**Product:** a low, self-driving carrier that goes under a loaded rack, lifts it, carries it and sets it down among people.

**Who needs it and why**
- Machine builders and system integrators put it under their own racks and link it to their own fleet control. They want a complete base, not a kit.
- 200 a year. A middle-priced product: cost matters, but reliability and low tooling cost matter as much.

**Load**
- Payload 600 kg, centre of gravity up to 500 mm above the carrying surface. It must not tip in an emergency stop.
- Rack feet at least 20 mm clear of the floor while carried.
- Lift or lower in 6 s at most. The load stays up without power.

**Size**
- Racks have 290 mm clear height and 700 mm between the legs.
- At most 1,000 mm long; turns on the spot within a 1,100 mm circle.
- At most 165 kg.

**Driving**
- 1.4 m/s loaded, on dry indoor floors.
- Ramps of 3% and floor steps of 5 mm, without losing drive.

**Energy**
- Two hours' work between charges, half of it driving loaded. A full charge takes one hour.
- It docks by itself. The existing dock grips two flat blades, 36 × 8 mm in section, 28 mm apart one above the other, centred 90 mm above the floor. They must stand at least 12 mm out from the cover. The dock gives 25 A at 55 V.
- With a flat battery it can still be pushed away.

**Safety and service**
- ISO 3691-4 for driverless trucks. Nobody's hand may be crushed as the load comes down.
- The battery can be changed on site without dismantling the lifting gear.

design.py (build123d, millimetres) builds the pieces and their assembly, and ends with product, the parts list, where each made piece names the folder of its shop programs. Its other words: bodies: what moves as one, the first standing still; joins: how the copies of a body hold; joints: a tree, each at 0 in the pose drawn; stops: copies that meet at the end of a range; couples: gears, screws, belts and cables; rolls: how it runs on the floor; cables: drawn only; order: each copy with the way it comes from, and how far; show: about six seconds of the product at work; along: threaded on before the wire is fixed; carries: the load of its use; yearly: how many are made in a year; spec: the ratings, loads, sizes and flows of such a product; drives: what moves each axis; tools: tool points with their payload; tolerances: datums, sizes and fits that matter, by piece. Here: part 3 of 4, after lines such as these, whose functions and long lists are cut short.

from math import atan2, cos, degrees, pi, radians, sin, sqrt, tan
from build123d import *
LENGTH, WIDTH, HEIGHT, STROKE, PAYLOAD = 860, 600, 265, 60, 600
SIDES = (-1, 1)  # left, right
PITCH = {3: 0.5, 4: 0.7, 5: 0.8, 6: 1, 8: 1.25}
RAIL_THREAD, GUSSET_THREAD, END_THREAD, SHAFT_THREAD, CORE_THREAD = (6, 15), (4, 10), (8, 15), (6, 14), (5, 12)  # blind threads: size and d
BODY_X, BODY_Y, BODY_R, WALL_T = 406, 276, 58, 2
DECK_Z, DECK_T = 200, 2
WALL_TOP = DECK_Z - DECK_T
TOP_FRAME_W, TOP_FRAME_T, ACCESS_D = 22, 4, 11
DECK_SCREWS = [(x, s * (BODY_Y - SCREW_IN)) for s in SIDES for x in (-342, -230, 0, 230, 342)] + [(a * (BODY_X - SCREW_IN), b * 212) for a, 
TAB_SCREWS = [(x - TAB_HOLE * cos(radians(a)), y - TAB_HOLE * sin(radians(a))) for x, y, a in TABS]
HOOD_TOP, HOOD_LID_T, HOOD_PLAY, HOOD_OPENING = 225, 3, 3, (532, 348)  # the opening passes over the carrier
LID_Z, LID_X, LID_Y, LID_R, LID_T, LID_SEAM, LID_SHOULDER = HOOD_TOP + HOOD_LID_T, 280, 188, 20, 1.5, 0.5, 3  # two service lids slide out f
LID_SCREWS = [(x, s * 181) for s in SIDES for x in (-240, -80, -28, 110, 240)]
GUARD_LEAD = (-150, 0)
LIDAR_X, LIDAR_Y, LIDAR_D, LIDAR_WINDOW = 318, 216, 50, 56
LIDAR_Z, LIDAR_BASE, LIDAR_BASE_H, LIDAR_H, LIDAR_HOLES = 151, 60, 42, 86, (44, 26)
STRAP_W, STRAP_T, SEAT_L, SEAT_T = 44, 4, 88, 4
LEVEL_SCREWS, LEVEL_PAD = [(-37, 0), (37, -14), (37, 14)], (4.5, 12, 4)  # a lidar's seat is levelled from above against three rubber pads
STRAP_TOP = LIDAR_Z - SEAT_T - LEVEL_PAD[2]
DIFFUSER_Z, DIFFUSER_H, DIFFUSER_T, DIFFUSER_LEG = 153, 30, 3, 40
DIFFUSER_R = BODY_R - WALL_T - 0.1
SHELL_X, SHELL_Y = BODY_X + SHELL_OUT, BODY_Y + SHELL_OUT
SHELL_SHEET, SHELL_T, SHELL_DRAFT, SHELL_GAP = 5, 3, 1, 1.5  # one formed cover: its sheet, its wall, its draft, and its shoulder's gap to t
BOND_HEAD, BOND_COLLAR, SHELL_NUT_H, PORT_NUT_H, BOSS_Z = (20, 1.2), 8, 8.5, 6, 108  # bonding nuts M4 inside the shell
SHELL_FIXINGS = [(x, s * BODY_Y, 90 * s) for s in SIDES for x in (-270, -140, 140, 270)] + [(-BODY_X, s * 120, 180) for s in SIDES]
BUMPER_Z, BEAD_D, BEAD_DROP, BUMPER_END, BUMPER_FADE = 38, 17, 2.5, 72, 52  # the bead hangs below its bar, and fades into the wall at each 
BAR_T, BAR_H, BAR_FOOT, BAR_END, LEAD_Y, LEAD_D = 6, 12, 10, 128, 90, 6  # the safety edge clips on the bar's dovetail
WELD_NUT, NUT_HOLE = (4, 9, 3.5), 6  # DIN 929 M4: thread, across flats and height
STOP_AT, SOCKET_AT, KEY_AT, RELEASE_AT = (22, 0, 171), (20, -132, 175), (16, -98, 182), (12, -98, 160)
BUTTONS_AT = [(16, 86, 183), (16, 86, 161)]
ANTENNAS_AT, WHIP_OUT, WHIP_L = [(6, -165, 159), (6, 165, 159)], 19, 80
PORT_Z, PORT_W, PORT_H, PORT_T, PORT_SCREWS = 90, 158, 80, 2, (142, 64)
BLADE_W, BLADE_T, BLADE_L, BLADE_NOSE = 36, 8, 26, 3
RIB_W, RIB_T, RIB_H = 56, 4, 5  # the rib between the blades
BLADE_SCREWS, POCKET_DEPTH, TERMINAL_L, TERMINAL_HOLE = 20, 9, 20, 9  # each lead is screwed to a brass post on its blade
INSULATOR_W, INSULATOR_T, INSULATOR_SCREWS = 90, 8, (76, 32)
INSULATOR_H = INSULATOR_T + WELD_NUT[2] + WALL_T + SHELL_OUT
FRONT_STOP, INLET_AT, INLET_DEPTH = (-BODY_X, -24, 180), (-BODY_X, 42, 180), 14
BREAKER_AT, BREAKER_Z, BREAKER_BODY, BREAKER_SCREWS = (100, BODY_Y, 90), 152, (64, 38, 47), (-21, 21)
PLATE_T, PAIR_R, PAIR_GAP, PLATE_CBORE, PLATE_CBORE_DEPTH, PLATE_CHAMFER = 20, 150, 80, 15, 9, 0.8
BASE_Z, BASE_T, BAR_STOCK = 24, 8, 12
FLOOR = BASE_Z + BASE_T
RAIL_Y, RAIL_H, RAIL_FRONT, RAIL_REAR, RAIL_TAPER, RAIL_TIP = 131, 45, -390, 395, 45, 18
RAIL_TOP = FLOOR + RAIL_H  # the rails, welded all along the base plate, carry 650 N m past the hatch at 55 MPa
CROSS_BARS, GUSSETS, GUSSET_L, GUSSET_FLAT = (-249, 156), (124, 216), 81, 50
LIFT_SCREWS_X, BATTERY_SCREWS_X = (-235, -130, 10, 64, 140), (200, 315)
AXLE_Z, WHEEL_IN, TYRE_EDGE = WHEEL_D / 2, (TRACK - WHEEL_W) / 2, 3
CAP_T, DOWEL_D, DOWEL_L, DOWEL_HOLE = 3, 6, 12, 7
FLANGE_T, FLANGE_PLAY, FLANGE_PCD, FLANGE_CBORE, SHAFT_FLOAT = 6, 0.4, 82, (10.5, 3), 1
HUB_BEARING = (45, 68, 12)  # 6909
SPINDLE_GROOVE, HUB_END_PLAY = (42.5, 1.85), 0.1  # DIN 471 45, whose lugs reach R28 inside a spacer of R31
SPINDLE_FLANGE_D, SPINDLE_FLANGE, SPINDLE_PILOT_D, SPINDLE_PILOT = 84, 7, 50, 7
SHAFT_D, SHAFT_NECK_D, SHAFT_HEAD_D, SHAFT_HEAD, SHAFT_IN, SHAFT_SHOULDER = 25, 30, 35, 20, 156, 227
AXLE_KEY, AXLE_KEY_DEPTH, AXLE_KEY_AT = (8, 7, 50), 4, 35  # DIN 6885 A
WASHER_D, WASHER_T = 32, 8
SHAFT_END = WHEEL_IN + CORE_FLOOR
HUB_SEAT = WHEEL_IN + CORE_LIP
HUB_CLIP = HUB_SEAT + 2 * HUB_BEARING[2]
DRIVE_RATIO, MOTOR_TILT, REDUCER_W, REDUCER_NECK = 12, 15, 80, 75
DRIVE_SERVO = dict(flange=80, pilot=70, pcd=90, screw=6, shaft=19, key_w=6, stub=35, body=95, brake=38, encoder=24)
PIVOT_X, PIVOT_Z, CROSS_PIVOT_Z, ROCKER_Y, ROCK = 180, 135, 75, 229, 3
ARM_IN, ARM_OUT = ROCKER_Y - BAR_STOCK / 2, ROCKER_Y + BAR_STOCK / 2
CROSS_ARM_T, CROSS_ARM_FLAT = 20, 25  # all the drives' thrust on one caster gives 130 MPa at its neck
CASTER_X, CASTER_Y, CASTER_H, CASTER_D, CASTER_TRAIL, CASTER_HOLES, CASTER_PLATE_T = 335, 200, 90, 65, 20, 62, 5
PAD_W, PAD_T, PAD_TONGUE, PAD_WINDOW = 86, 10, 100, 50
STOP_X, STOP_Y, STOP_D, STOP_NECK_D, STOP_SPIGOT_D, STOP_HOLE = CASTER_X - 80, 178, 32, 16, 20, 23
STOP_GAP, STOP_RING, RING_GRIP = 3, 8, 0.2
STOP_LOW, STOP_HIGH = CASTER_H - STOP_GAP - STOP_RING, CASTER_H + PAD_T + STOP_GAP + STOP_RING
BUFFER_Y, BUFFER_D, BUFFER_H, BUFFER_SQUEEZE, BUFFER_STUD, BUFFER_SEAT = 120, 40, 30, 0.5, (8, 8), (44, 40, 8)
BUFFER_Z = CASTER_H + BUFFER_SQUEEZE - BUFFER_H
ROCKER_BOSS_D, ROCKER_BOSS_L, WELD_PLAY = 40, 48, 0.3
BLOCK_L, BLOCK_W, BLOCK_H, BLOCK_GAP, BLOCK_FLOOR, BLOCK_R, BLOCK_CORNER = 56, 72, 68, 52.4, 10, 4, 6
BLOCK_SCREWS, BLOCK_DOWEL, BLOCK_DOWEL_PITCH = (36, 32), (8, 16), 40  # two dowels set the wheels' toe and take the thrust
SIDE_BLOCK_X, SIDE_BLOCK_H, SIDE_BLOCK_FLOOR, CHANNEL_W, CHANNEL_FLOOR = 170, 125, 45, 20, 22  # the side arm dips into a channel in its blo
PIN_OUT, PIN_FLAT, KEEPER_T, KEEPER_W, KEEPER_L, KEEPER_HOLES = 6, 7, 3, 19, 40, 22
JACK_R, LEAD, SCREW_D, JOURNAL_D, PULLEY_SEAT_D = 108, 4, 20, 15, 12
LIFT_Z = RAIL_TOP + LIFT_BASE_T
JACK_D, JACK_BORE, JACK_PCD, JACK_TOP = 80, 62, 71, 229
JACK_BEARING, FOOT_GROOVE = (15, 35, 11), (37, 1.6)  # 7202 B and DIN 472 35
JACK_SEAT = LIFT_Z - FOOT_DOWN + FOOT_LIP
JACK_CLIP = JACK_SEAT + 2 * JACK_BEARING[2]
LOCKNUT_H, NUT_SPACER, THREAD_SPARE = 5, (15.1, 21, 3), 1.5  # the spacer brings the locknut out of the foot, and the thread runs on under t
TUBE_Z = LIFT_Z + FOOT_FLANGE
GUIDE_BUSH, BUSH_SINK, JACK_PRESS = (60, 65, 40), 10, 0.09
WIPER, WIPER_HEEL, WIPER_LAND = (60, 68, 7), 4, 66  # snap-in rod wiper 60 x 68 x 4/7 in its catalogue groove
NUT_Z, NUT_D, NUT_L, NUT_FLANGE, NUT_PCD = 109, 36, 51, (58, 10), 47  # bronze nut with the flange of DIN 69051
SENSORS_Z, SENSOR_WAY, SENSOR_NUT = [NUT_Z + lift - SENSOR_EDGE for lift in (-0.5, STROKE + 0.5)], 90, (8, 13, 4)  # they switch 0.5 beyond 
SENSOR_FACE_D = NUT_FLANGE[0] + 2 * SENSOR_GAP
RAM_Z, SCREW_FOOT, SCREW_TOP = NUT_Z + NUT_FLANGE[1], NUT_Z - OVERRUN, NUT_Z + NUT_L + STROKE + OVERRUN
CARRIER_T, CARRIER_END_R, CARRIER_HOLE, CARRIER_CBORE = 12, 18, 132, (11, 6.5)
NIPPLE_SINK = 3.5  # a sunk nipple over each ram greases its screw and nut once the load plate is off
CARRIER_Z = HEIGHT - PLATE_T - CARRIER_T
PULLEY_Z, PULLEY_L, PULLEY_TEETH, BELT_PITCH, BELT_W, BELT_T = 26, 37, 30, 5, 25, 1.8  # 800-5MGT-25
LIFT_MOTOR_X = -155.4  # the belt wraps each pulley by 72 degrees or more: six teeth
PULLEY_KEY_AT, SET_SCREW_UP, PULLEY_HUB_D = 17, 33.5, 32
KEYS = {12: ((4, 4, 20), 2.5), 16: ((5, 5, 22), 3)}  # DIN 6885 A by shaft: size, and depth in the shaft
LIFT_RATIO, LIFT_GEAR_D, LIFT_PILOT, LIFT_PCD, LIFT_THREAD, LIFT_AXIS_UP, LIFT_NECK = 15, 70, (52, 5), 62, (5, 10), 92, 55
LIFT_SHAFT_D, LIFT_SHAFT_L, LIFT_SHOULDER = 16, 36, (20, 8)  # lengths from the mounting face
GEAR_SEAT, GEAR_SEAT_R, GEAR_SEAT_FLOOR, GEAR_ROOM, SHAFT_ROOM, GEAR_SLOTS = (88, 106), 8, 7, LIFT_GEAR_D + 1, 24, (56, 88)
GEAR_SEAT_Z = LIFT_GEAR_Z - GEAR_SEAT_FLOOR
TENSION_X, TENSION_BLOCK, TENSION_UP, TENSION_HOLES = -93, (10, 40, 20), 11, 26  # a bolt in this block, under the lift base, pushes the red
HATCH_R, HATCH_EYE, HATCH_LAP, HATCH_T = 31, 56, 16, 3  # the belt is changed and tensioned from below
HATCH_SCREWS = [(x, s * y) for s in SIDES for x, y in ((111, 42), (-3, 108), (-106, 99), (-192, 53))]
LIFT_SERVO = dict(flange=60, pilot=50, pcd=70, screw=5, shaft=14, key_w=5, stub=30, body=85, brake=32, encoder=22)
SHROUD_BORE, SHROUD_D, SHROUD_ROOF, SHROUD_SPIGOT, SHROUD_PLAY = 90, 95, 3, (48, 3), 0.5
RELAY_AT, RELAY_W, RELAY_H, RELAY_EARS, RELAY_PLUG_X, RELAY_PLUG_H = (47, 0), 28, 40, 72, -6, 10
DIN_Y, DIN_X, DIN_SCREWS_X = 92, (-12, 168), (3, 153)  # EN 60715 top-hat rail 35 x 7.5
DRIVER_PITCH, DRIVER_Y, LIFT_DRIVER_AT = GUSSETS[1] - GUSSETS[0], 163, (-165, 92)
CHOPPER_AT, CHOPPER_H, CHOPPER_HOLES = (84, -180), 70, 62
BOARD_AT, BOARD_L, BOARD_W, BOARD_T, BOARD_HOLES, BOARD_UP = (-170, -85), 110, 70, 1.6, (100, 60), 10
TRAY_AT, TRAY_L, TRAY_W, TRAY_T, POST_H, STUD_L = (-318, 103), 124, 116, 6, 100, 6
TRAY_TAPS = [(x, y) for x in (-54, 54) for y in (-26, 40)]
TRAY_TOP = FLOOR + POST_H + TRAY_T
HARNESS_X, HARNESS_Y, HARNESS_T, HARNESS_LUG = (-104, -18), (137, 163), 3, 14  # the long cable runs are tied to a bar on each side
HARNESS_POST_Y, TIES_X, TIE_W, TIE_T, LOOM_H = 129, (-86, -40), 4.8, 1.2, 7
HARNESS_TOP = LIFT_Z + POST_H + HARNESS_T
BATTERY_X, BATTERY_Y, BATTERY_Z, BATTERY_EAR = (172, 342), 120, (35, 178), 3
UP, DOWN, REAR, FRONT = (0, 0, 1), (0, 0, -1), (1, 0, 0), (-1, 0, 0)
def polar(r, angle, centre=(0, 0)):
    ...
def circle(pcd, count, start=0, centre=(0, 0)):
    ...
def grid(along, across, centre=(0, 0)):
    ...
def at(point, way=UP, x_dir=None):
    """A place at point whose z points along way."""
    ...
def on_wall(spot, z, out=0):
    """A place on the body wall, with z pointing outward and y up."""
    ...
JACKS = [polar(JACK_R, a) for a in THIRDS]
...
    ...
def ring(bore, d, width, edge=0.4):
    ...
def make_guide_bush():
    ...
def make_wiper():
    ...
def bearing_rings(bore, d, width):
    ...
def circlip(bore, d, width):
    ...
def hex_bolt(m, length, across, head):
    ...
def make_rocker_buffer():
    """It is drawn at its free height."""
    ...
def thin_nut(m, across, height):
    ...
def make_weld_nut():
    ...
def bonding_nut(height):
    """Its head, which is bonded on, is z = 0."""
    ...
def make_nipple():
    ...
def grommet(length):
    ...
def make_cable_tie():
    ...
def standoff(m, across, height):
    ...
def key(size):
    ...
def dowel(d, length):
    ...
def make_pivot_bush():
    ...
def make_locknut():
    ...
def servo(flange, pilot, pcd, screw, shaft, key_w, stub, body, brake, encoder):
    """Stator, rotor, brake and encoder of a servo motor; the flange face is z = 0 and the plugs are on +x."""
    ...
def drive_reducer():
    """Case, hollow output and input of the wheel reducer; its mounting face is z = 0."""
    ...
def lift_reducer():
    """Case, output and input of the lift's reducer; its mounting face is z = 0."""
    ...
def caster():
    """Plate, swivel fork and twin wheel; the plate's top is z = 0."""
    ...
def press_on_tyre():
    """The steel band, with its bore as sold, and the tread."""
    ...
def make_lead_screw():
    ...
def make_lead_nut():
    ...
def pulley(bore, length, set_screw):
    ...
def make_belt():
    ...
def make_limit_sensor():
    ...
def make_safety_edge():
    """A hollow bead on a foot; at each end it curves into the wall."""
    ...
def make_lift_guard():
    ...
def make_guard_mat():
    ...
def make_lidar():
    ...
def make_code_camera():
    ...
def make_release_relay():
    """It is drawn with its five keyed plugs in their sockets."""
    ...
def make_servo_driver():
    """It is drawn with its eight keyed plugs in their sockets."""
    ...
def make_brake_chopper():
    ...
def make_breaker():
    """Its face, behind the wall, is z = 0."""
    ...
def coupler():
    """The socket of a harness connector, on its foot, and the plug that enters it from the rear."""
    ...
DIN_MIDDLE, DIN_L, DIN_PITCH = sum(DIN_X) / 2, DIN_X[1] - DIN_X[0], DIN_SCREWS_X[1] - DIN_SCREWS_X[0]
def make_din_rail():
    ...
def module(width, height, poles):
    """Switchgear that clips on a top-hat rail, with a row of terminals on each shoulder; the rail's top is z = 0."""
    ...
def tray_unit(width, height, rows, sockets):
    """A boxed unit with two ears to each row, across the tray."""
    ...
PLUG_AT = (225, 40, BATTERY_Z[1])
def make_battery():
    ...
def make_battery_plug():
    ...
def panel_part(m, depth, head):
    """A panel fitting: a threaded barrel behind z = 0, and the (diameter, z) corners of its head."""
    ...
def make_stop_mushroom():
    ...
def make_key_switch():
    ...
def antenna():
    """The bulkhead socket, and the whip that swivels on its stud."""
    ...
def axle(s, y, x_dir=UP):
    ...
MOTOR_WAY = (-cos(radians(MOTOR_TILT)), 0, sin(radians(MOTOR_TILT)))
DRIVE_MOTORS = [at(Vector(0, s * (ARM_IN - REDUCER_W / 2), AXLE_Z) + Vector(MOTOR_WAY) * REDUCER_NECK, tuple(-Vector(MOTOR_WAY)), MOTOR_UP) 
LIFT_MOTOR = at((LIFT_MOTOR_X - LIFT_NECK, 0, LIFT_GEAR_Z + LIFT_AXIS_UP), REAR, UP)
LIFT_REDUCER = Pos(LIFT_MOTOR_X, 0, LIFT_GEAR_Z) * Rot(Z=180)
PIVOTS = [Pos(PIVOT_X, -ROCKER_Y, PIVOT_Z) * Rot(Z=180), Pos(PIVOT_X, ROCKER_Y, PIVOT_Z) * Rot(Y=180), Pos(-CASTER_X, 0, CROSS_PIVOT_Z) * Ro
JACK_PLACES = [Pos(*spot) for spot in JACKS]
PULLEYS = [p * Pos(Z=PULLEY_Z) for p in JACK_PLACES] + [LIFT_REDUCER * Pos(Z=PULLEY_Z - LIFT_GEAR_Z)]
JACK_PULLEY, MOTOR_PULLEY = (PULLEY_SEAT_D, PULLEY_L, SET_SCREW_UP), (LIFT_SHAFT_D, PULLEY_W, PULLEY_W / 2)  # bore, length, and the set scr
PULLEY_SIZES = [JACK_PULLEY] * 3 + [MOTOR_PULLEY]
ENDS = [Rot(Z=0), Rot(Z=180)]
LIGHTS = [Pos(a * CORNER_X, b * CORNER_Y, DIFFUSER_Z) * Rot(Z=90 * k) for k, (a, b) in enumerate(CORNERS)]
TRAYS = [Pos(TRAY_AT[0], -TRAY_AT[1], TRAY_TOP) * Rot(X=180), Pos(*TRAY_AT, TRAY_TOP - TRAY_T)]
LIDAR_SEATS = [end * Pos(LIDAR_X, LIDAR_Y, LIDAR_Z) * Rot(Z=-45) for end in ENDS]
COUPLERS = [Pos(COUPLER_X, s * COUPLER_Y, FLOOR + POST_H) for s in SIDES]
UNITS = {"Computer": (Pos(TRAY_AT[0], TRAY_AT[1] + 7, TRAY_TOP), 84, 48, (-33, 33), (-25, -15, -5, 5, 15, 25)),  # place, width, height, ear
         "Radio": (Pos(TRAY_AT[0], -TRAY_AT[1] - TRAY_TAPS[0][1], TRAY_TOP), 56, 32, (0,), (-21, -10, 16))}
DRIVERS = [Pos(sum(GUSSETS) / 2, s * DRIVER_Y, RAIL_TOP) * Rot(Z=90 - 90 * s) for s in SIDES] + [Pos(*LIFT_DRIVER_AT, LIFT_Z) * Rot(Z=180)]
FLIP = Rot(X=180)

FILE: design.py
MODULES = {"Safety controller": (66, 90, 8), "Terminal block": (50, 50, 7), "Precharge relay": (18, 66, 1), "Converter": (40, 90, 3),  # width, height, poles
           "Fuse block": (42, 60, 3), "Contactor": (36, 76, 2), "Charge relay": (26, 66, 1)}
SWITCHGEAR = {1: ["Safety controller-1", "Terminal block-1", "Precharge relay-1", "Converter-1"],  # on the left and the right rail, from the front
              2: ["Fuse block-1", "Contactor-1", "Contactor-2", "Charge relay-1", "Charge relay-2"]}
DIN_TOP, MODULE_GAP = LIFT_Z + 7.5, 1


def on_pin(pivot, y, up=0, x=0, s=1):
    return pivot * at((x, s * y, up), (0, s, 0))


def on_tube(d):
    return [JACK_PLACES[2] * at((*polar(d / 2, SENSOR_WAY), z), (*polar(1, SENSOR_WAY), 0), UP) for z in SENSORS_Z]


def on_panel(hole):
    return on_wall((BODY_X, hole[1], 0), hole[2])


def behind_wall(spot, z):
    return on_wall(spot, z, -WALL_T) * FLIP


def behind_panel(hole):
    return behind_wall((BODY_X, hole[1], 0), hole[2])


def on_port(x, y=0, z=0):
    return on_wall((x, y, 0), PORT_Z + z)


def module_size(copy):
    return MODULES[copy.split("-")[0]]


def on_rail(copy):
    s, row = next((s, row) for s, row in zip(SIDES, SWITCHGEAR.values()) if copy in row)
    ahead = sum(module_size(other)[0] + MODULE_GAP for other in row[:row.index(copy)])
    return Pos(DIN_X[0] + MODULE_GAP + ahead + module_size(copy)[0] / 2, s * DIN_Y, DIN_TOP)


SCREWS = {  # standard, thread, length; those on wheels, rockers and lift, and the locknuts, take a medium threadlocker
    "Block screw": ("ISO4762", 6, 20), "Side block screw": ("ISO4762", 6, 55), "Keeper screw": ("ISO7380", 5, 12), "Caster screw": ("ISO4762", 8, 16),
    "Spindle screw": ("ISO10642", 6, 30), "Drive motor screw": ("ISO4762", 6, 20), "Shaft screw": ("ISO10642", 6, 16), "Cap screw": ("ISO10642", 4, 8),
    "Jack screw": ("ISO4762", 5, 25), "Nut screw": ("ISO4762", 6, 20), "Stop screw": ("ISO10642", 8, 20), "Set screw": ("ISO4026", 4, 8),
    "Reducer screw": ("ISO4762", 6, 30), "Lift motor screw": ("ISO4762", 5, 20), "Lift screw": ("ISO4762", 6, 20), "Carrier screw": ("ISO4762", 6, 16),
    "Plate screw": ("ISO4762", 8, 20), "Camera screw": ("ISO4762", 4, 10), "Rail screw": ("ISO7380", 4, 8), "Driver screw": ("ISO4762", 4, 10),
    "Board screw": ("ISO4762", 3, 6), "Tray screw": ("ISO7380", 5, 16), "Unit screw": ("ISO4762", 4, 8), "Battery screw": ("ISO4762", 6, 16),
    "Wall screw": ("ISO7380", 5, 10), "Shell screw": ("ISO4762", 4, 8), "Lidar screw": ("ISO10642", 4, 12), "Port screw": ("ISO7380", 4, 10),
    "Insulator screw": ("ISO4762", 4, 12), "Blade screw": ("ISO4762", 4, 25), "Bar screw": ("ISO10642", 4, 12), "Deck screw": ("ISO7380", 4, 6),
    "Hatch screw": ("ISO10642", 4, 10), "Terminal screw": ("ISO4762", 4, 8), "Harness screw": ("ISO7380", 5, 12), "Flange screw": ("ISO7380", 5, 12),
    "Gear screw": ("ISO10642", 5, 16), "Tensioner screw": ("ISO4762", 5, 30), "Levelling screw": ("ISO4762", 4, 12), "Lid screw": ("ISO7380", 4, 6),
    "Breaker screw": ("ISO7380", 4, 8), "Chopper screw": ("ISO4762", 5, 10), "Shroud screw": ("ISO7380", 4, 10),
}
TENSION_BOLT = (6, 30, 10, 4)  # ISO 4017: thread, length, across flats, head
PANEL_NUTS = {"Stop nut": (22, 26), "Socket nut": (20, 24), "Button nut": (16, 18), "Release nut": (12, 14), "Antenna nut": (6, 8)}  # thread, across flats

if __name__ == "__main__":
    fastener = {name: screw(*size) for name, size in SCREWS.items()}
    panel_nut = {name: thin_nut(*size, 3) for name, size in PANEL_NUTS.items()}
    switchgear = {name: module(*size) for name, size in MODULES.items()}
    drive_motor, lift_motor, wheel_gear, lift_gear, castor = servo(**DRIVE_SERVO), servo(**LIFT_SERVO), drive_reducer(), lift_reducer(), caster()
    hub_bearing, jack_bearing, aerial, connector, tyre = bearing_rings(*HUB_BEARING), bearing_rings(*JACK_BEARING), antenna(), coupler(), press_on_tyre()

    def each(piece, places):
        return [place * piece for place in places]

    def screws(name, spots, z, way=UP, frames=(Location(),)):
        return each(fastener[name], [frame * at((x, y, z), way) for frame in frames for x, y in spots])

    hub_seats = [axle(s, HUB_SEAT + k * HUB_BEARING[2]) for s in SIDES for k in (0, 1)]
    jack_seats = [p * Pos(Z=JACK_SEAT + k * JACK_BEARING[2]) for p in JACK_PLACES for k in (0, 1)]
    key_seats = [p * Pos(d / 2 - KEYS[d][1], 0, PULLEY_KEY_AT) for p, (d, length, up) in zip(PULLEYS, PULLEY_SIZES)]
    hub_faces, stop_places = [axle(s, SHAFT_END) for s in SIDES], [on_panel(STOP_AT), on_wall(FRONT_STOP, STOP_AT[2])]
    end_stops = [Pos(x, y, SCREW_TOP) for x, y in JACKS] + [Pos(x, y, STOP_HIGH) for x, y in STOP_POSTS]
    caster_tops = [Pos(x, y, CASTER_H) for x, y in CASTERS]
    assembly = Compound(children=[
        Pos(Z=BASE_Z) * make_base_plate(),  # Base plate-1
        *each(make_frame_rail(), [at((0, s * RAIL_Y + BAR_STOCK / 2, FLOOR), (0, -1, 0)) for s in SIDES]),  # Frame rail
        *each(make_cross_bar(), [at((x - BAR_STOCK / 2, 0, FLOOR), REAR) for x in CROSS_BARS]),  # Cross bar
        *each(make_gusset(), [at((x - s * BAR_STOCK / 2, s * LIFT_BASE_Y, FLOOR), (s, 0, 0), (0, s, 0)) for s in SIDES for x in GUSSETS]),  # Gusset
        *each(make_stop_post(), [Pos(x, y, FLOOR) for x, y in STOP_POSTS]),  # Stop post
        *each(ring(STOP_NECK_D - RING_GRIP, STOP_D, STOP_RING), [Pos(x, y, z) for z in (STOP_LOW, STOP_HIGH - STOP_RING) for x, y in STOP_POSTS]),  # Stop ring
        *each(make_buffer_seat(), [Pos(x, y, FLOOR + RAIL_NOSE) for x, y in BUFFERS]),  # Buffer seat
        *each(make_rocker_buffer(), [Pos(x, y, BUFFER_Z) for x, y in BUFFERS]),  # Rocker buffer
        Pos(Z=BASE_Z - HATCH_T) * make_belt_hatch(),  # Belt hatch-1
        *screws("Hatch screw", HATCH_SCREWS, BASE_Z - HATCH_T, DOWN),  # Hatch screw
        Pos(-CASTER_X, 0, FLOOR) * Rot(Z=90) * make_pivot_block(),  # Pivot block-1
        *each(make_side_block(), [Pos(SIDE_BLOCK_X, s * ROCKER_Y, FLOOR) for s in SIDES]),  # Side block
        *each(dowel(*BLOCK_DOWEL), [Pos(x, y, BASE_Z) for x, y in BLOCK_DOWELS]),  # Block dowel
        *screws("Block screw", CROSS_FIXINGS, FLOOR + BLOCK_FLOOR),  # Block screw
        *screws("Side block screw", SIDE_FIXINGS, FLOOR + SIDE_BLOCK_FLOOR),  # Side block screw
        *each(make_pivot_pin(), [on_pin(p, -BLOCK_W / 2) for p in PIVOTS]),  # Pivot pin
        *each(make_keeper_plate(), [on_pin(p, BLOCK_W / 2) for p in PIVOTS]),  # Keeper plate
        *each(fastener["Keeper screw"], [on_pin(p, BLOCK_W / 2 + KEEPER_T, z, x) for p in PIVOTS for x, z in KEEPER_SCREWS]),  # Keeper screw
        *each(make_side_arm(), [at((0, s * ROCKER_Y + BAR_STOCK / 2, 0), (0, -1, 0)) for s in SIDES]),  # Side arm
        at((-CASTER_X - CROSS_ARM_T / 2, 0, 0), REAR) * make_cross_arm(),  # Cross arm-1
        *each(make_rocker_boss(), [on_pin(p, -ROCKER_BOSS_L / 2) for p in PIVOTS]),  # Rocker boss
        *each(make_pivot_bush(), [on_pin(p, ROCKER_BOSS_L / 2, s=s) for p in PIVOTS for s in SIDES]),  # Pivot bush

        *each(make_caster_pad(), [top * way for top, way in zip(caster_tops, (Pos(Z=PAD_T) * FLIP, Pos(), Rot(Z=-90), Rot(Z=90)))]),  # Caster pad
        *each(castor[0], caster_tops),  # Caster plate
        *each(castor[1], caster_tops),  # Caster fork
        *each(castor[2], [at((x + CASTER_TRAIL, y, CASTER_D / 2), (0, 1, 0)) for x, y in CASTERS]),  # Caster wheel
        *screws("Caster screw", grid(CASTER_HOLES, CASTER_HOLES), -CASTER_PLATE_T, DOWN, caster_tops),  # Caster screw
        *each(wheel_gear[0], [axle(s, ARM_IN, MOTOR_WAY) for s in SIDES]),  # Wheel reducer
        *each(wheel_gear[1], [axle(s, ARM_IN) for s in SIDES]),  # Wheel reducer output
        *each(wheel_gear[2], DRIVE_MOTORS),  # Wheel reducer input
        *each(drive_motor[0], DRIVE_MOTORS),  # Drive motor
        *each(drive_motor[1], DRIVE_MOTORS),  # Drive rotor
        *each(drive_motor[2], DRIVE_MOTORS),  # Drive brake
        *each(drive_motor[3], DRIVE_MOTORS),  # Drive encoder
        *screws("Drive motor screw", circle(DRIVE_SERVO["pcd"], 4, 45), -8, DOWN, DRIVE_MOTORS),  # Drive motor screw
        *each(make_spindle(), [axle(s, ARM_OUT, MOTOR_WAY) for s in SIDES]),  # Spindle
        *screws("Spindle screw", SPINDLE_SCREWS, SPINDLE_FLANGE, UP, [axle(s, ARM_OUT, MOTOR_WAY) for s in SIDES]),  # Spindle screw
        *each(hub_bearing[0], hub_seats),  # Hub bearing inner
        *each(hub_bearing[1], hub_seats),  # Hub bearing outer
        *each(circlip(SPINDLE_GROOVE[0], 51, 1.75), [axle(s, HUB_CLIP) for s in SIDES]),  # Spindle circlip
        *each(make_hub_spacer(), [axle(s, HUB_CLIP) for s in SIDES]),  # Hub spacer
        *each(make_wheel_core(), [axle(s, WHEEL_IN) for s in SIDES]),  # Wheel core
        *each(tyre[0], [axle(s, WHEEL_IN) for s in SIDES]),  # Tyre band
        *each(tyre[1], [axle(s, WHEEL_IN) for s in SIDES]),  # Tyre
        *each(make_drive_shaft(), [axle(s, SHAFT_IN) for s in SIDES]),  # Drive shaft
        *each(key(AXLE_KEY), [axle(s, SHAFT_IN + AXLE_KEY_AT) * Pos(X=SHAFT_D / 2 - AXLE_KEY_DEPTH) for s in SIDES]),  # Axle key
        *each(dowel(DOWEL_D, DOWEL_L), [face * Pos(x, y, FLANGE_T - DOWEL_L) for face in hub_faces for x, y in SHAFT_DOWELS]),  # Dowel
        *each(make_drive_flange(), hub_faces),  # Drive flange
        *screws("Shaft screw", [(0, 0)], FLANGE_T, UP, hub_faces),  # Shaft screw
        *screws("Flange screw", FLANGE_SCREWS, FLANGE_T - FLANGE_CBORE[1], UP, hub_faces),  # Flange screw
        *each(make_hub_cap(), [face * Pos(Z=FLANGE_T) for face in hub_faces]),  # Hub cap
        *screws("Cap screw", CAP_SCREWS, FLANGE_T + CAP_T, UP, hub_faces),  # Cap screw
        *each(make_stop_washer(), end_stops),  # Stop washer
        Pos(Z=RAIL_TOP) * make_lift_base(),  # Lift base-1
        *screws("Lift screw", LIFT_SCREWS, LIFT_Z),  # Lift screw
        *each(make_jack_foot(), [p * Pos(Z=LIFT_Z) for p in JACK_PLACES]),  # Jack foot
        *each(make_jack_tube(), [p * Pos(Z=TUBE_Z) for p in JACK_PLACES]),  # Jack tube
        *screws("Jack screw", FOOT_SCREWS, RAIL_TOP, DOWN),  # Jack screw
        *each(jack_bearing[0], jack_seats),  # Jack bearing inner
        *each(jack_bearing[1], jack_seats),  # Jack bearing outer
        *each(circlip(30, FOOT_GROOVE[0], 1.5), [p * Pos(Z=JACK_CLIP) for p in JACK_PLACES]),  # Jack circlip
        *each(make_guide_bush(), [p * Pos(Z=JACK_TOP - BUSH_SINK - GUIDE_BUSH[2]) for p in JACK_PLACES]),  # Guide bush
        *each(make_wiper(), [p * Pos(Z=JACK_TOP - WIPER[2]) for p in JACK_PLACES]),  # Wiper
        *each(make_lead_screw(), JACK_PLACES),  # Lead screw
        *each(make_lead_nut(), [p * Pos(Z=NUT_Z) for p in JACK_PLACES]),  # Lead nut
        *each(make_stop_collar(), [p * Pos(Z=JACK_CLIP) for p in JACK_PLACES]),  # Stop collar
        *each(ring(*NUT_SPACER, 0), [p * Pos(Z=JACK_SEAT - NUT_SPACER[2]) for p in JACK_PLACES]),  # Locknut spacer
        *each(make_locknut(), [p * Pos(Z=JACK_SEAT - NUT_SPACER[2] - LOCKNUT_H) for p in JACK_PLACES]),  # Locknut
        *each(fastener["Stop screw"], [p * Pos(Z=WASHER_T) for p in end_stops]),  # Stop screw
        *each(make_ram(), [p * Pos(Z=RAM_Z) for p in JACK_PLACES]),  # Ram
        *screws("Nut screw", CARRIER_SCREWS, NUT_Z, DOWN),  # Nut screw
        *each(pulley(*JACK_PULLEY), PULLEYS[:3]),  # Jack pulley
        PULLEYS[3] * pulley(*MOTOR_PULLEY),  # Motor pulley-1
        *each(key(KEYS[PULLEY_SEAT_D][0]), key_seats[:3]),  # Pulley key
        key_seats[3] * key(KEYS[LIFT_SHAFT_D][0]),  # Motor key-1
        *each(fastener["Set screw"], [p * at((0, d / 2 + SCREWS["Set screw"][2], up), (0, 1, 0)) for p, (d, length, up) in zip(PULLEYS, PULLEY_SIZES)]),  # Set screw
        Pos(Z=PULLEY_Z + 2.5) * make_belt(),  # Belt-1
        LIFT_REDUCER * lift_gear[0],  # Lift reducer-1
        LIFT_REDUCER * lift_gear[1],  # Lift reducer output-1
        LIFT_MOTOR * lift_gear[2],  # Lift reducer input-1
        Pos(LIFT_MOTOR_X, 0, GEAR_SEAT_Z) * make_reducer_seat(),  # Reducer seat-1
        *screws("Gear screw", GEAR_SCREWS, -GEAR_SEAT_FLOOR, DOWN, [LIFT_REDUCER]),  # Gear screw
        *each(ring(6.4, 12, 1.6, 0), [Pos(x, y, GEAR_SEAT_Z - 1.6) for x, y in GEAR_SEAT_SCREWS]),  # Reducer washer
        *screws("Reducer screw", GEAR_SEAT_SCREWS, GEAR_SEAT_Z - 1.6, DOWN),  # Reducer screw
        at((TENSION_X - TENSION_BLOCK[0] / 2, 0, RAIL_TOP), REAR, (0, -1, 0)) * make_tension_block(),  # Tension block-1
        *screws("Tensioner screw", TENSION_SCREWS, RAIL_TOP - TENSION_BLOCK[2], DOWN),  # Tensioner screw
        at((LIFT_MOTOR_X + GEAR_SEAT[0] / 2 + TENSION_BOLT[1], 0, RAIL_TOP - TENSION_UP), REAR) * hex_bolt(*TENSION_BOLT),  # Tension screw-1
        LIFT_MOTOR * lift_motor[0],  # Lift motor-1
        LIFT_MOTOR * lift_motor[1],  # Lift rotor-1
        LIFT_MOTOR * lift_motor[2],  # Lift brake-1
        LIFT_MOTOR * lift_motor[3],  # Lift encoder-1
        *screws("Lift motor screw", circle(LIFT_SERVO["pcd"], 4, 45), -8, DOWN, [LIFT_MOTOR]),  # Lift motor screw
        *each(make_limit_sensor(), on_tube(SENSOR_FACE_D)),  # Limit sensor
        *each(thin_nut(*SENSOR_NUT), on_tube(JACK_D)),  # Sensor nut
        Pos(Z=CARRIER_Z) * make_carrier(),  # Carrier-1
        *screws("Carrier screw", CARRIER_SCREWS, CARRIER_Z + CARRIER_T - CARRIER_CBORE[1]),  # Carrier screw
        *each(make_nipple(), [p * Pos(Z=CARRIER_Z + CARRIER_T - NIPPLE_SINK) for p in JACK_PLACES]),  # Grease nipple
        Pos(Z=HEIGHT - PLATE_T) * make_load_plate(),  # Load plate-1
        *screws("Plate screw", PLATE_SCREWS, HEIGHT - PLATE_CBORE_DEPTH),  # Plate screw
        Pos(Z=HEIGHT - PLATE_T) * make_lift_guard(),  # Lift guard-1
        *each(make_guard_mat(), [Pos(s * LIDAR_X, s * LIDAR_Y, HEIGHT - PLATE_T) for s in SIDES]),  # Guard mat
        Pos(Z=LIFT_Z) * make_code_camera(),  # Code camera-1
        *screws("Camera screw", CAMERA_SCREWS, LIFT_Z + 3),  # Camera screw
        Pos(Z=RAIL_TOP) * make_camera_shroud(),  # Camera shroud-1
        *screws("Shroud screw", SHROUD_SCREWS, RAIL_TOP - SHROUD_ROOF, DOWN),  # Shroud screw
        Pos(*RELAY_AT, LIFT_Z) * make_release_relay(),  # Release relay-1
        *each(make_din_rail(), [Pos(DIN_MIDDLE, s * DIN_Y, LIFT_Z) for s in SIDES]),  # DIN rail
        *screws("Rail screw", DIN_SCREWS, LIFT_Z + 1),  # Rail screw
        on_rail("Fuse block-1") * switchgear["Fuse block"],  # Fuse block-1
        *each(switchgear["Contactor"], map(on_rail, ("Contactor-1", "Contactor-2"))),  # Contactor
        *each(switchgear["Charge relay"], map(on_rail, ("Charge relay-1", "Charge relay-2"))),  # Charge relay
        on_rail("Converter-1") * switchgear["Converter"],  # Converter-1
        on_rail("Precharge relay-1") * switchgear["Precharge relay"],  # Precharge relay-1
        on_rail("Safety controller-1") * switchgear["Safety controller"],  # Safety controller-1
        on_rail("Terminal block-1") * switchgear["Terminal block"],  # Terminal block-1
        Pos(*CHOPPER_AT, FLOOR) * make_brake_chopper(),  # Brake chopper-1
        *screws("Chopper screw", CHOPPER_SCREWS, FLOOR + 3),  # Chopper screw
        *each(make_servo_driver(), DRIVERS),  # Servo driver
        *screws("Driver screw", [(x, s * DRIVER_Y) for s in SIDES for x in GUSSETS], RAIL_TOP + 3),  # Driver screw
        *screws("Driver screw", LIFT_DRIVER_SCREWS + RELAY_SCREWS, LIFT_Z + 3),  # Driver screw
        *each(standoff(3, 5.5, BOARD_UP), [Pos(x, y, LIFT_Z) for x, y in BOARD_POSTS]),  # Board standoff
        Pos(*BOARD_AT, LIFT_Z + BOARD_UP) * make_interface_board(),  # Interface board-1
        *screws("Board screw", BOARD_POSTS, LIFT_Z + BOARD_UP + BOARD_T),  # Board screw
        *each(standoff(5, 8, POST_H), [Pos(x, y, FLOOR) for x, y in POSTS + COUPLER_SCREWS] + [Pos(x, y, LIFT_Z) for x, y in HARNESS_POSTS]),  # Tray standoff
        *each(make_harness_bar(), [Pos(Z=HARNESS_TOP) * FLIP, Pos(Z=HARNESS_TOP - HARNESS_T)]),  # Harness bar
        *screws("Harness screw", HARNESS_POSTS, HARNESS_TOP),  # Harness screw
        *screws("Harness screw", COUPLER_SCREWS, FLOOR + POST_H + 3),  # Harness screw
        *each(connector[0], COUPLERS),  # Harness socket
        *each(connector[1], COUPLERS),  # Harness plug
        *each(make_cable_tie(), [Pos(x, s * sum(HARNESS_Y) / 2, HARNESS_TOP) for s in SIDES for x in TIES_X]),  # Cable tie
        *each(make_tray(), TRAYS),  # Tray
        *screws("Tray screw", POSTS, TRAY_TOP),  # Tray screw
        UNITS["Computer"][0] * tray_unit(*UNITS["Computer"][1:]),  # Computer-1
        UNITS["Radio"][0] * tray_unit(*UNITS["Radio"][1:]),  # Radio-1
        *screws("Unit screw", [(TRAY_AT[0] + x, TRAY_AT[1] + y) for x, y in TRAY_TAPS] + [(TRAY_AT[0] + x, -TRAY_AT[1] - y) for x, y in TRAY_TAPS[::2]], TRAY_TOP + 2),  # Unit screw
        Pos() * make_battery(),  # Battery-1
        Pos(*PLUG_AT) * make_battery_plug(),  # Battery plug-1
        *screws("Battery screw", [(x, s * RAIL_Y) for s in SIDES for x in BATTERY_SCREWS_X], RAIL_TOP + BATTERY_EAR),  # Battery screw
        Pos() * make_body_wall(),  # Body wall-1
        *each(make_weld_nut(), [behind_wall(spot, z) for spot, z in WALL_NUTS]),  # Weld nut
        *each(grommet(WALL_T + BAR_T), [behind_wall(spot, BUMPER_Z) for spot in BUMPER_LEADS]),  # Grommet
        Pos(Z=WALL_TOP - TOP_FRAME_T) * make_top_frame(),  # Top frame-1
        *screws("Wall screw", TAB_SCREWS, FLOOR + WALL_T),  # Wall screw
        *each(make_lidar_strap(), [end * Pos(Z=STRAP_TOP - STRAP_T) for end in ENDS]),  # Lidar strap
        *each(ring(*LEVEL_PAD, 0), [end * Pos(x, y, STRAP_TOP) for end in ENDS for x, y in STRAP_TAPS]),  # Levelling pad
        *each(make_lidar_seat(), [seat * Pos(Z=-SEAT_T) for seat in LIDAR_SEATS]),  # Lidar seat
        *each(make_lidar(), LIDAR_SEATS),  # Lidar
        *screws("Lidar screw", grid(*LIDAR_HOLES), -SEAT_T, DOWN, LIDAR_SEATS),  # Lidar screw
        *screws("Levelling screw", LEVEL_SCREWS, 0, UP, LIDAR_SEATS),  # Levelling screw
        *each(make_diffuser(), LIGHTS),  # Diffuser
        *each(corner_strip(DIFFUSER_R - DIFFUSER_T - 0.1, 2.5, 30, 12), [p * Pos(Z=9) for p in LIGHTS]),  # Light strip
        Pos() * make_shell(),  # Shell-1
        *each(bonding_nut(SHELL_NUT_H), [on_wall(spot, BOSS_Z, SHELL_NUT_H) * FLIP for spot in SHELL_FIXINGS]),  # Shell nut
        *each(fastener["Shell screw"], [behind_wall(spot, BOSS_Z) for spot in SHELL_FIXINGS]),  # Shell screw
        *each(bonding_nut(PORT_NUT_H), [PORT_FACE * Pos(x, y, -SHELL_T) * FLIP for x, y in grid(*PORT_SCREWS)]),  # Port nut
        PORT_FACE * make_charging_plate(),  # Charging plate-1
        PORT_FACE * Pos(0, RIB_T / 2, PORT_T) * Rot(X=90) * make_port_rib(),  # Port rib-1
        *screws("Port screw", grid(*PORT_SCREWS), PORT_T, UP, [PORT_FACE]),  # Port screw
        on_port(SHELL_X - INSULATOR_H) * make_insulator(),  # Insulator-1
        *screws("Insulator screw", grid(*INSULATOR_SCREWS), 0, DOWN, [on_port(SHELL_X - INSULATOR_H)]),  # Insulator screw
        *each(make_charging_blade(), [Pos(SHELL_X - POCKET_DEPTH, 0, PORT_Z + z - BLADE_T / 2) * Rot(Z=-90) for z in BLADES]),  # Charging blade
        *screws("Blade screw", BLADE_FIXINGS, 0, DOWN, [on_port(SHELL_X - INSULATOR_H)]),  # Blade screw
        *each(standoff(4, 7, TERMINAL_L), [on_port(SHELL_X - POCKET_DEPTH, y, z) * FLIP for y, z in TERMINALS]),  # Terminal post
        *screws("Terminal screw", TERMINALS, -TERMINAL_L, DOWN, [on_port(SHELL_X - POCKET_DEPTH)]),  # Terminal screw
        on_wall(BREAKER_AT, BREAKER_Z, -WALL_T) * make_breaker(),  # Breaker-1
        *screws("Breaker screw", [(x, 0) for x in BREAKER_SCREWS], 0, UP, [on_wall(BREAKER_AT, BREAKER_Z)]),  # Breaker screw
        *each(panel_part(STOP_AT[0], 34, [(28, 0), (28, 4), (24, 6), (0, 6)]), stop_places),  # Stop button
        *each(make_stop_mushroom(), stop_places),  # Stop mushroom
        on_panel(SOCKET_AT) * panel_part(SOCKET_AT[0], 22, [(25, 0), (25, 3), (23, 3), (23, 10), (20, 11), (0, 11)]),  # Charger socket-1
        on_panel(KEY_AT) * make_key_switch(),  # Key switch-1
        on_panel(RELEASE_AT) * panel_part(RELEASE_AT[0], 20, [(14, 0), (14, 1.5), (12, 2.5), (9, 2.5), (9, 4), (0, 4)]),  # Release button-1
        on_wall(INLET_AT, STOP_AT[2]) * panel_part(RELEASE_AT[0], INLET_DEPTH, [(16, 0), (16, 2), (14, 2), (14, 10), (12, 11), (0, 11)]),  # Release inlet-1
        *each(panel_part(BUTTONS_AT[0][0], 26, [(19, 0), (19, 2), (16, 4), (13, 4), (13, 2.5), (11, 2.5), (11, 4), (0, 4)]), map(on_panel, BUTTONS_AT)),  # Push button
        *each(aerial[0], map(on_panel, ANTENNAS_AT)),  # Antenna
        *each(aerial[1], map(on_panel, ANTENNAS_AT)),  # Antenna whip
        *each(panel_nut["Stop nut"], [behind_panel(STOP_AT), behind_wall(FRONT_STOP, STOP_AT[2])]),  # Stop nut
        behind_panel(SOCKET_AT) * panel_nut["Socket nut"],  # Socket nut-1
        *each(panel_nut["Button nut"], map(behind_panel, [KEY_AT, *BUTTONS_AT])),  # Button nut
        *each(panel_nut["Release nut"], [behind_panel(RELEASE_AT), behind_wall(INLET_AT, STOP_AT[2])]),  # Release nut
        *each(panel_nut["Antenna nut"], map(behind_panel, ANTENNAS_AT)),  # Antenna nut
        *each(make_bumper_bar(), [end * Pos(Z=BUMPER_Z) for end in ENDS]),  # Bumper bar
        *each(fastener["Bar screw"], [on_wall(spot, BUMPER_Z, BAR_T) for spot in BUMPER_FIXINGS]),  # Bar screw
        *each(make_safety_edge(), [end * Pos(Z=BUMPER_Z) for end in ENDS]),  # Safety edge
        Pos(Z=WALL_TOP) * make_deck(),  # Deck-1
        Pos(Z=DECK_Z) * make_hood_wall(),  # Hood wall-1
        Pos(Z=HOOD_TOP) * make_hood_lid(),  # Hood lid-1
        Pos(Z=LID_Z) * make_front_lid(),  # Front lid-1
        Pos(Z=LID_Z) * make_rear_lid(),  # Rear lid-1
        Pos(*GUARD_LEAD, LID_Z + LID_T) * grommet(LID_T + 2),  # Lid grommet-1
        *screws("Lid screw", LID_SCREWS, LID_Z + LID_T),  # Lid screw
        *screws("Deck screw", DECK_SCREWS, DECK_Z),  # Deck screw
    ])

# The product

def n(name, *numbers):
    return [f"{name}-{k}" for k in numbers]


def run(name, count, group=1):
    """The copies of a piece in the given group, when each group has count of them."""
    return n(name, *range((group - 1) * count + 1, group * count + 1))


def parts(k, *names):
    return [f"{name}-{k}" for name in names]


def thread(m, start, end, male=False, pitch=None):
    return {"male": male, "d": m, "pitch": pitch or PITCH[m], "from": list(start), "to": list(end)}


def holes(m, spots, z0, z1):
    return [thread(m, (x, y, z0), (x, y, z1)) for x, y in spots]


def seat_threads(unit, neck, z):
    return [thread(unit["screw"], (neck, y, z + v), (neck - 15, y, z + v)) for y, v in circle(unit["pcd"], 4, 45)]


def made(name, material, finish):
    return name, {"folder": name.lower().replace(" ", "_"), "material": material, "finish": finish}


def bought(name, what, grams, finish="steel", material="steel", **more):
    return name, {"bought": what, "grams": grams, "finish": finish, "material": material, **more}


def fitting(name, what, m, grams, finish):
    return bought(name, what, grams, finish, "brass", threads=[thread(m, (0, 0, 0), (0, 0, -9), True, 1)])


S355, S235, DC01, C45, CRMO = "structural steel S355", "mild steel S235", "steel DC01", "steel C45", "alloy steel 42CrMo4"
AL6061, AL5052, AL6063 = "aluminium 6061-T6", "aluminium 5052-H32", "aluminium 6063-T6"
BLACK, SILVER, GREY, ZINC, PLASTIC = "#141414 paint", "#b4b6b9 paint", "dark grey paint", "zinc steel", "black plastic"
CASTER = "twin-wheel swivel castor 65 mm, 90 high, polyurethane, 250 kg"
WHEEL_GEAR = "right-angle hypoid reducer 12:1, hollow shaft 25, 80 N m, sealed, for an 80 flange"
LIFT_GEAR = "right-angle planetary reducer 15:1, size 70, pilot 52, keyed shaft 16 x 36, 1200 N radial at the shaft's middle"
DRIVE_MOTOR = "servo motor 48 V 750 W 2.39 N m 3000 rpm, with spring brake 24 V 4 N m and encoder 1000 lines"
LIFT_SERVO_NAME = "servo motor 48 V 400 W 1.27 N m 3000 rpm, with spring brake 24 V 2 N m and encoder 1000 lines"
LEAD_SCREW = "self-locking lead screw Tr 20 x 4 DIN 103 with flanged bronze nut, ends machined"
HUB_BEARING_NAME, JACK_BEARING_NAME = "ball bearing 6909-2RS, 45 x 68 x 12", "angular contact ball bearing 7202 B-2RS, 15 x 35 x 11"
TYRE = "press-on tyre 125 x 40, bore 100, cast polyurethane 93 Shore A on a steel band, 300 kg"
ANTENNA = "bulkhead antenna 2.4 and 5 GHz with friction swivel"
COUPLER = "keyed, latching harness connector with four 40 A and 24 signal contacts"
STOP_BUTTON = "emergency stop button 22 mm, two NC contacts 24 V 3 A"
JACK_SET, MOTOR_SET = ([thread(4, (0, PULLEY_HUB_D / 2, up), (0, bore / 2 + 1, up))] for bore, length, up in (JACK_PULLEY, MOTOR_PULLEY))

PIECES = dict([
    *[made(name, S355, GREY) for name in ("Base plate", "Frame rail", "Cross bar", "Gusset", "Side arm", "Cross arm", "Rocker boss", "Caster pad", "Stop post", "Buffer seat")],
    made("Belt hatch", AL5052, "aluminium"), made("Side block", AL6061, "aluminium"), made("Reducer seat", AL6061, "aluminium"), made("Harness bar", AL5052, "aluminium"),
    made("Pivot block", AL6061, "aluminium"), made("Pivot pin", CRMO, "blackened steel"), made("Keeper plate", S235, ZINC),
    made("Spindle", C45, "blackened steel"), made("Wheel core", C45, "blackened steel"),
    made("Drive flange", S355, "blackened steel"), made("Hub spacer", AL6061, "aluminium"), made("Tension block", S355, ZINC),
    made("Lidar seat", AL5052, "aluminium"), made("Front lid", AL5052, BLACK), made("Rear lid", AL5052, BLACK),
    made("Hub cap", AL6061, "#d2d0cc paint"), made("Drive shaft", CRMO, "blackened steel"), made("Stop washer", S355, ZINC),
    made("Lift base", S355, ZINC), made("Jack foot", C45, "blackened steel"), made("Jack tube", AL6061, "aluminium"), made("Ram", C45, "chrome"),
    made("Stop collar", C45, "blackened steel"), made("Carrier", S355, "blackened steel"), made("Load plate", AL6061, "#454545 paint"),
    *[made(name, DC01, BLACK) for name in ("Deck", "Hood wall", "Hood lid")], *[made(name, S235, BLACK) for name in ("Body wall", "Top frame", "Lidar strap")],
    made("Shell", "ABS", SILVER), made("Bumper bar", AL6063, "aluminium"),
    made("Diffuser", "acrylic", "white plastic"), made("Camera shroud", "acetal (POM)", PLASTIC),
    *[made(name, "stainless steel 304", "stainless steel") for name in ("Charging plate", "Port rib")],
    made("Insulator", "acetal (POM)", PLASTIC), made("Charging blade", "brass C360", "brass"), made("Tray", AL5052, "aluminium"),
    made("Interface board", "FR4", "green plastic"),
    *[(name, {"bought": f"{standard} M{m}x{length}"}) for name, (standard, m, length) in SCREWS.items()],
    ("Dowel", {"bought": f"ISO2338 {DOWEL_D}x{DOWEL_L}"}), ("Block dowel", {"bought": "ISO2338 {}x{}".format(*BLOCK_DOWEL)}), ("Reducer washer", {"bought": "ISO7089 M6"}),
    ("Tension screw", {"bought": "ISO4017 M{}x{}".format(*TENSION_BOLT)}),

    bought("Rocker buffer", "polyurethane buffer 40 x 30, 90 Shore A, 1400 N/mm, on a steel plate with stud M8", 65, "black rubber", "TPU",
           threads=[thread(BUFFER_STUD[0], (0, 0, 0), (0, 0, -BUFFER_STUD[1]), True)]),
    bought("Stop ring", "polyurethane buffer ring 16 x 32 x 8, 95 Shore A", 6, "black rubber", "TPU"),
    bought("Weld nut", "hexagon weld nut DIN 929 M4", 1.3, threads=holes(4, [(0, 0)], WELD_NUT[2], -0.6)),
    *[bought(name, f"bonding nut M4 x {height}, head 20, with a locking patch", grams, ZINC, threads=holes(4, [(0, 0)], height, 0))
      for name, height, grams in (("Shell nut", SHELL_NUT_H, 5), ("Port nut", PORT_NUT_H, 4))],
    bought("Tyre band", TYRE, 305, "blackened steel"), bought("Tyre", TYRE, 160, "black rubber", "polyurethane"),
    bought("Grommet", "cable grommet 3 x 6", 0.3, "black rubber", "rubber EPDM"),
    bought("Lid grommet", "short cable grommet 3 x 6", 0.2, "black rubber", "rubber EPDM"),
    bought("Levelling pad", "rubber washer 4.5 x 12 x 5, squeezed to 4", 0.6, "black rubber", "rubber EPDM"),
    bought("Locknut spacer", "spacer ring 15 x 21 x 3", 4),
    bought("Grease nipple", "funnel grease nipple DIN 3405 A M6", 2, ZINC, threads=[thread(6, (0, 0, 0), (0, 0, -6), True)]),
    bought("Cable tie", "cable tie 4.8 x 120", 0.7, PLASTIC, "PA6"),
    bought("Pivot bush", "flanged oil-filled sintered bronze bush 20 x 25 x 20", 33, "bronze", "bronze"),
    bought("Caster plate", CASTER, 400, ZINC), bought("Caster fork", CASTER, 330, ZINC), bought("Caster wheel", CASTER, 300, "black rubber", "polyurethane"),
    bought("Wheel reducer", WHEEL_GEAR, 1500, "aluminium", "aluminium", threads=holes(6, SPINDLE_SCREWS, 0, -14) + seat_threads(DRIVE_SERVO, REDUCER_NECK, -REDUCER_W / 2)),
    bought("Wheel reducer output", WHEEL_GEAR, 550), bought("Wheel reducer input", WHEEL_GEAR, 160),
    bought("Drive motor", DRIVE_MOTOR, 1750, BLACK, "aluminium"), bought("Drive rotor", DRIVE_MOTOR, 750),
    bought("Drive brake", DRIVE_MOTOR, 650, GREY), bought("Drive encoder", DRIVE_MOTOR, 120, PLASTIC, "plastic"),
    bought("Hub bearing inner", HUB_BEARING_NAME, 45), bought("Hub bearing outer", HUB_BEARING_NAME, 85),
    bought("Spindle circlip", "circlip DIN 471 45 x 1.75", 8, "blackened steel"),
    bought("Jack circlip", "circlip DIN 472 35 x 1.5", 4, "blackened steel"),
    bought("Axle key", "parallel key DIN 6885 A 8 x 7 x 50", 21), bought("Pulley key", "parallel key DIN 6885 A 4 x 4 x 20", 2.4),
    bought("Motor key", "parallel key DIN 6885 A 5 x 5 x 22", 4.1),
    bought("Jack bearing inner", JACK_BEARING_NAME, 14), bought("Jack bearing outer", JACK_BEARING_NAME, 31),
    bought("Guide bush", "wrapped bronze bush 60 x 65 x 40, PTFE lined, maintenance-free", 165, "bronze", "bronze"), bought("Wiper", "snap-in rod wiper 60 x 68 x 4/7", 4, "black rubber", "rubber NBR"),
    bought("Lead screw", LEAD_SCREW, 350, threads=holes(END_THREAD[0], [(0, 0)], SCREW_TOP, SCREW_TOP - END_THREAD[1]) + [thread(JOURNAL_D, (0, 0, PULLEY_Z + PULLEY_L), (0, 0, JACK_SEAT + THREAD_SPARE), True, 1)]),
    bought("Lead nut", LEAD_SCREW, 420, "bronze", "bronze"), bought("Locknut", "bearing locknut KM2 M15 x 1", 10, threads=[thread(JOURNAL_D, (0, 0, 0), (0, 0, LOCKNUT_H), False, 1)]),
    bought("Jack pulley", "timing pulley 5MGT, 30 teeth, 25 wide, bore 12 with keyway", 140, "aluminium", "aluminium", threads=JACK_SET),
    bought("Motor pulley", "timing pulley 5MGT without hub, 30 teeth, 25 wide, bore 16 with keyway", 120, "aluminium", "aluminium", threads=MOTOR_SET),
    bought("Belt", "high-torque timing belt GT3 800-5MGT-25, 27 N m on 30 teeth at 200 rpm", 82, "black rubber", "rubber CR"),
    bought("Lift reducer", LIFT_GEAR, 1450, "aluminium", "aluminium", threads=holes(LIFT_THREAD[0], GEAR_SCREWS, 0, LIFT_THREAD[1]) + seat_threads(LIFT_SERVO, LIFT_NECK, LIFT_AXIS_UP)),
    bought("Lift reducer output", LIFT_GEAR, 770), bought("Lift reducer input", LIFT_GEAR, 80),
    bought("Lift motor", LIFT_SERVO_NAME, 900, BLACK, "aluminium"), bought("Lift rotor", LIFT_SERVO_NAME, 380),
    bought("Lift brake", LIFT_SERVO_NAME, 350, GREY), bought("Lift encoder", LIFT_SERVO_NAME, 70, PLASTIC, "plastic"),
    bought("Limit sensor", "factor-1 inductive proximity sensor M8 x 1, flush, range 3 mm on all metals, 24 V PNP", 15, "stainless steel",
           threads=[thread(8, (0, 0, 0), (0, 0, 30), True, 1)]),
    bought("Sensor nut", "thin nut M8 x 1", 3, "stainless steel", threads=[thread(8, (0, 0, 0), (0, 0, SENSOR_NUT[2]), False, 1)]),
    bought("Code camera", "floor code camera with ring light, sealed to IP65, 24 V 6 W", 200, PLASTIC, "aluminium"),
    bought("DIN rail", "top-hat rail EN 60715 35 x 7.5, 180 long", 63, ZINC),
    bought("Breaker", "two-pole panel-mount DC circuit breaker and isolator 80 V 63 A, long delay", 220, PLASTIC, "plastic", threads=holes(4, [(x, 0) for x in BREAKER_SCREWS], 0, -8)),
    bought("Fuse block", "DC fuse block 60 V with three two-pole ways: 32 A, 32 A and 10 A", 130, "white plastic", "plastic"),
    bought("Precharge relay", "two-pole precharge relay 60 V with a 22 ohm resistor, coil 24 V", 70, "grey plastic", "plastic"),
    bought("Brake chopper", "brake chopper 57 V with its resistor of 1 ohm, 100 W, 3 kW peak", 400, "aluminium", "aluminium"),
    bought("Harness socket", COUPLER, 55, "grey plastic", "plastic"), bought("Harness plug", COUPLER, 40, "grey plastic", "plastic"),
    bought("Contactor", "DC contactor 60 V 100 A, coil 24 V, with mirror contact", 240, "grey plastic", "plastic"),
    bought("Charge relay", "DC power relay 60 V 40 A, electronic coil 24 to 60 V", 140, "grey plastic", "plastic"),
    bought("Release relay", "boxed relay with four changeover contacts 24 V 6 A, coil 24 V with polarity diode", 90, "grey plastic", "plastic"),
    bought("Converter", "DC/DC converter 48 V to 24 V 10 A, fused, with remote on and off", 450, "aluminium", "aluminium"),
    bought("Safety controller", "safety controller 24 V, PL d, with Ethernet, two scanner ports, two-axis speed monitor, relay and brake outputs, pluggable terminals", 380, "yellow plastic", "plastic"),
    bought("Terminal block", "fused distribution block, with a 48 V row and a 24 V row of two-pole terminals", 160, "grey plastic", "plastic"),
    bought("Servo driver", "servo driver 48 V 25 A, 60 A peak, CANopen, with 24 V logic supply, safe torque off, limit inputs, encoder and brake outputs", 450, GREY, "aluminium"),
    *[bought(name, f"hexagon standoff M{m} x {height}, male and female", grams, "brass", "brass",
             threads=[thread(m, (0, 0, 0), (0, 0, -STUD_L), True), thread(m, (0, 0, height), (0, 0, height - min(height - 2, 12)))])
      for name, m, height, grams in (("Board standoff", 3, BOARD_UP, 2), ("Tray standoff", 5, POST_H, 45), ("Terminal post", 4, TERMINAL_L, 6))],
    bought("Computer", "navigation computer with gyroscope, CAN, RS-485 and three Ethernet ports, 24 V 25 W", 600, BLACK, "aluminium"),
    bought("Radio", "wireless client, 24 V 5 W over Ethernet, two antenna ports", 150, "blue paint", "aluminium"),
    bought("Battery", "lithium iron phosphate battery 48 V 20 Ah, 50 A steady and 100 A for 10 s, with fuse 100 A, protection circuit, thermistor and CAN", 10500, "blue paint"),
    bought("Battery plug", "keyed two-pole battery plug 120 A", 45, "blue plastic", "plastic"),
    bought("Lidar", "safety laser scanner 270 degrees, with switched protective fields, 24 V 4 W", 250, PLASTIC, "plastic", threads=holes(4, grid(*LIDAR_HOLES), 0, 9)),
    bought("Light strip", "LED strip 24 V 1.5 W", 6, "white plastic", "polyimide"),
    bought("Safety edge", "pressure-sensitive safety edge 24 x 17 with tapered end caps, 24 V, 8k2 end resistor", 350, "black rubber", "rubber EPDM"),
    bought("Lift guard", "self-adhesive pressure-sensitive edge 14 x 14, made up as a frame, 24 V", 260, "black rubber", "rubber EPDM"),
    bought("Guard mat", "self-adhesive pressure-sensitive mat 64 x 5, 24 V", 15, "black rubber", "rubber EPDM"),
    fitting("Stop button", STOP_BUTTON, STOP_AT[0], 40, "chrome"), bought("Stop mushroom", STOP_BUTTON, 10, "#c0202c plastic", "plastic"),
    fitting("Charger socket", "capped two-pole panel socket M20 with three pilot contacts that part first, 60 V 32 A", SOCKET_AT[0], 35, PLASTIC),
    fitting("Key switch", "key switch 16 mm, 24 V 3 A", KEY_AT[0], 30, "chrome"), fitting("Release button", "push button 12 mm, 24 V 2 A", RELEASE_AT[0], 10, "chrome"),
    fitting("Release inlet", "capped, keyed panel inlet M12 for an outside supply, 24 V 4 A", RELEASE_AT[0], 14, PLASTIC),
    fitting("Push button", "push button 16 mm, 24 V 2 A", BUTTONS_AT[0][0], 18, "chrome"),
    fitting("Antenna", ANTENNA, 6, 5, PLASTIC), bought("Antenna whip", ANTENNA, 7, PLASTIC, "plastic"),
    *[bought(name, f"panel nut M{m} x 1", round(0.025 * (0.866 * across**2 - 0.785 * m**2), 1), "chrome", "brass", threads=[thread(m, (0, 0, 0), (0, 0, 3), False, 1)]) for name, (m, across) in PANEL_NUTS.items()],
])
PIECES["Port screw"]["finish"] = "stainless steel"
PIECES["Jack tube"]["threads"] = [thread(SENSOR_NUT[0], *[(*polar(d / 2, SENSOR_WAY), z - TUBE_Z) for d in (JACK_D, JACK_BORE)], pitch=1) for z in SENSORS_Z]

HANDS = ((1, "left", -1), (2, "right", 1))
CASTER_NAMES = ("rear left", "rear right", "front left", "front right")
CASTER_CARRIERS = ("left rocker", "right rocker", "cross rocker", "cross rocker")
BODIES, JOINTS, COUPLES, DRIVES = {"chassis": ["Base plate-1"]}, [], [], []


def hinge(name, on, point, axis, **more):
    JOINTS.append({"name": name, "type": "hinge", "on": on, "moves": name, "at": list(point), "axis": list(axis), **more})


def caster_parts(k):
    return parts(k, "Caster pad", "Caster plate") + run("Caster screw", 4, k)
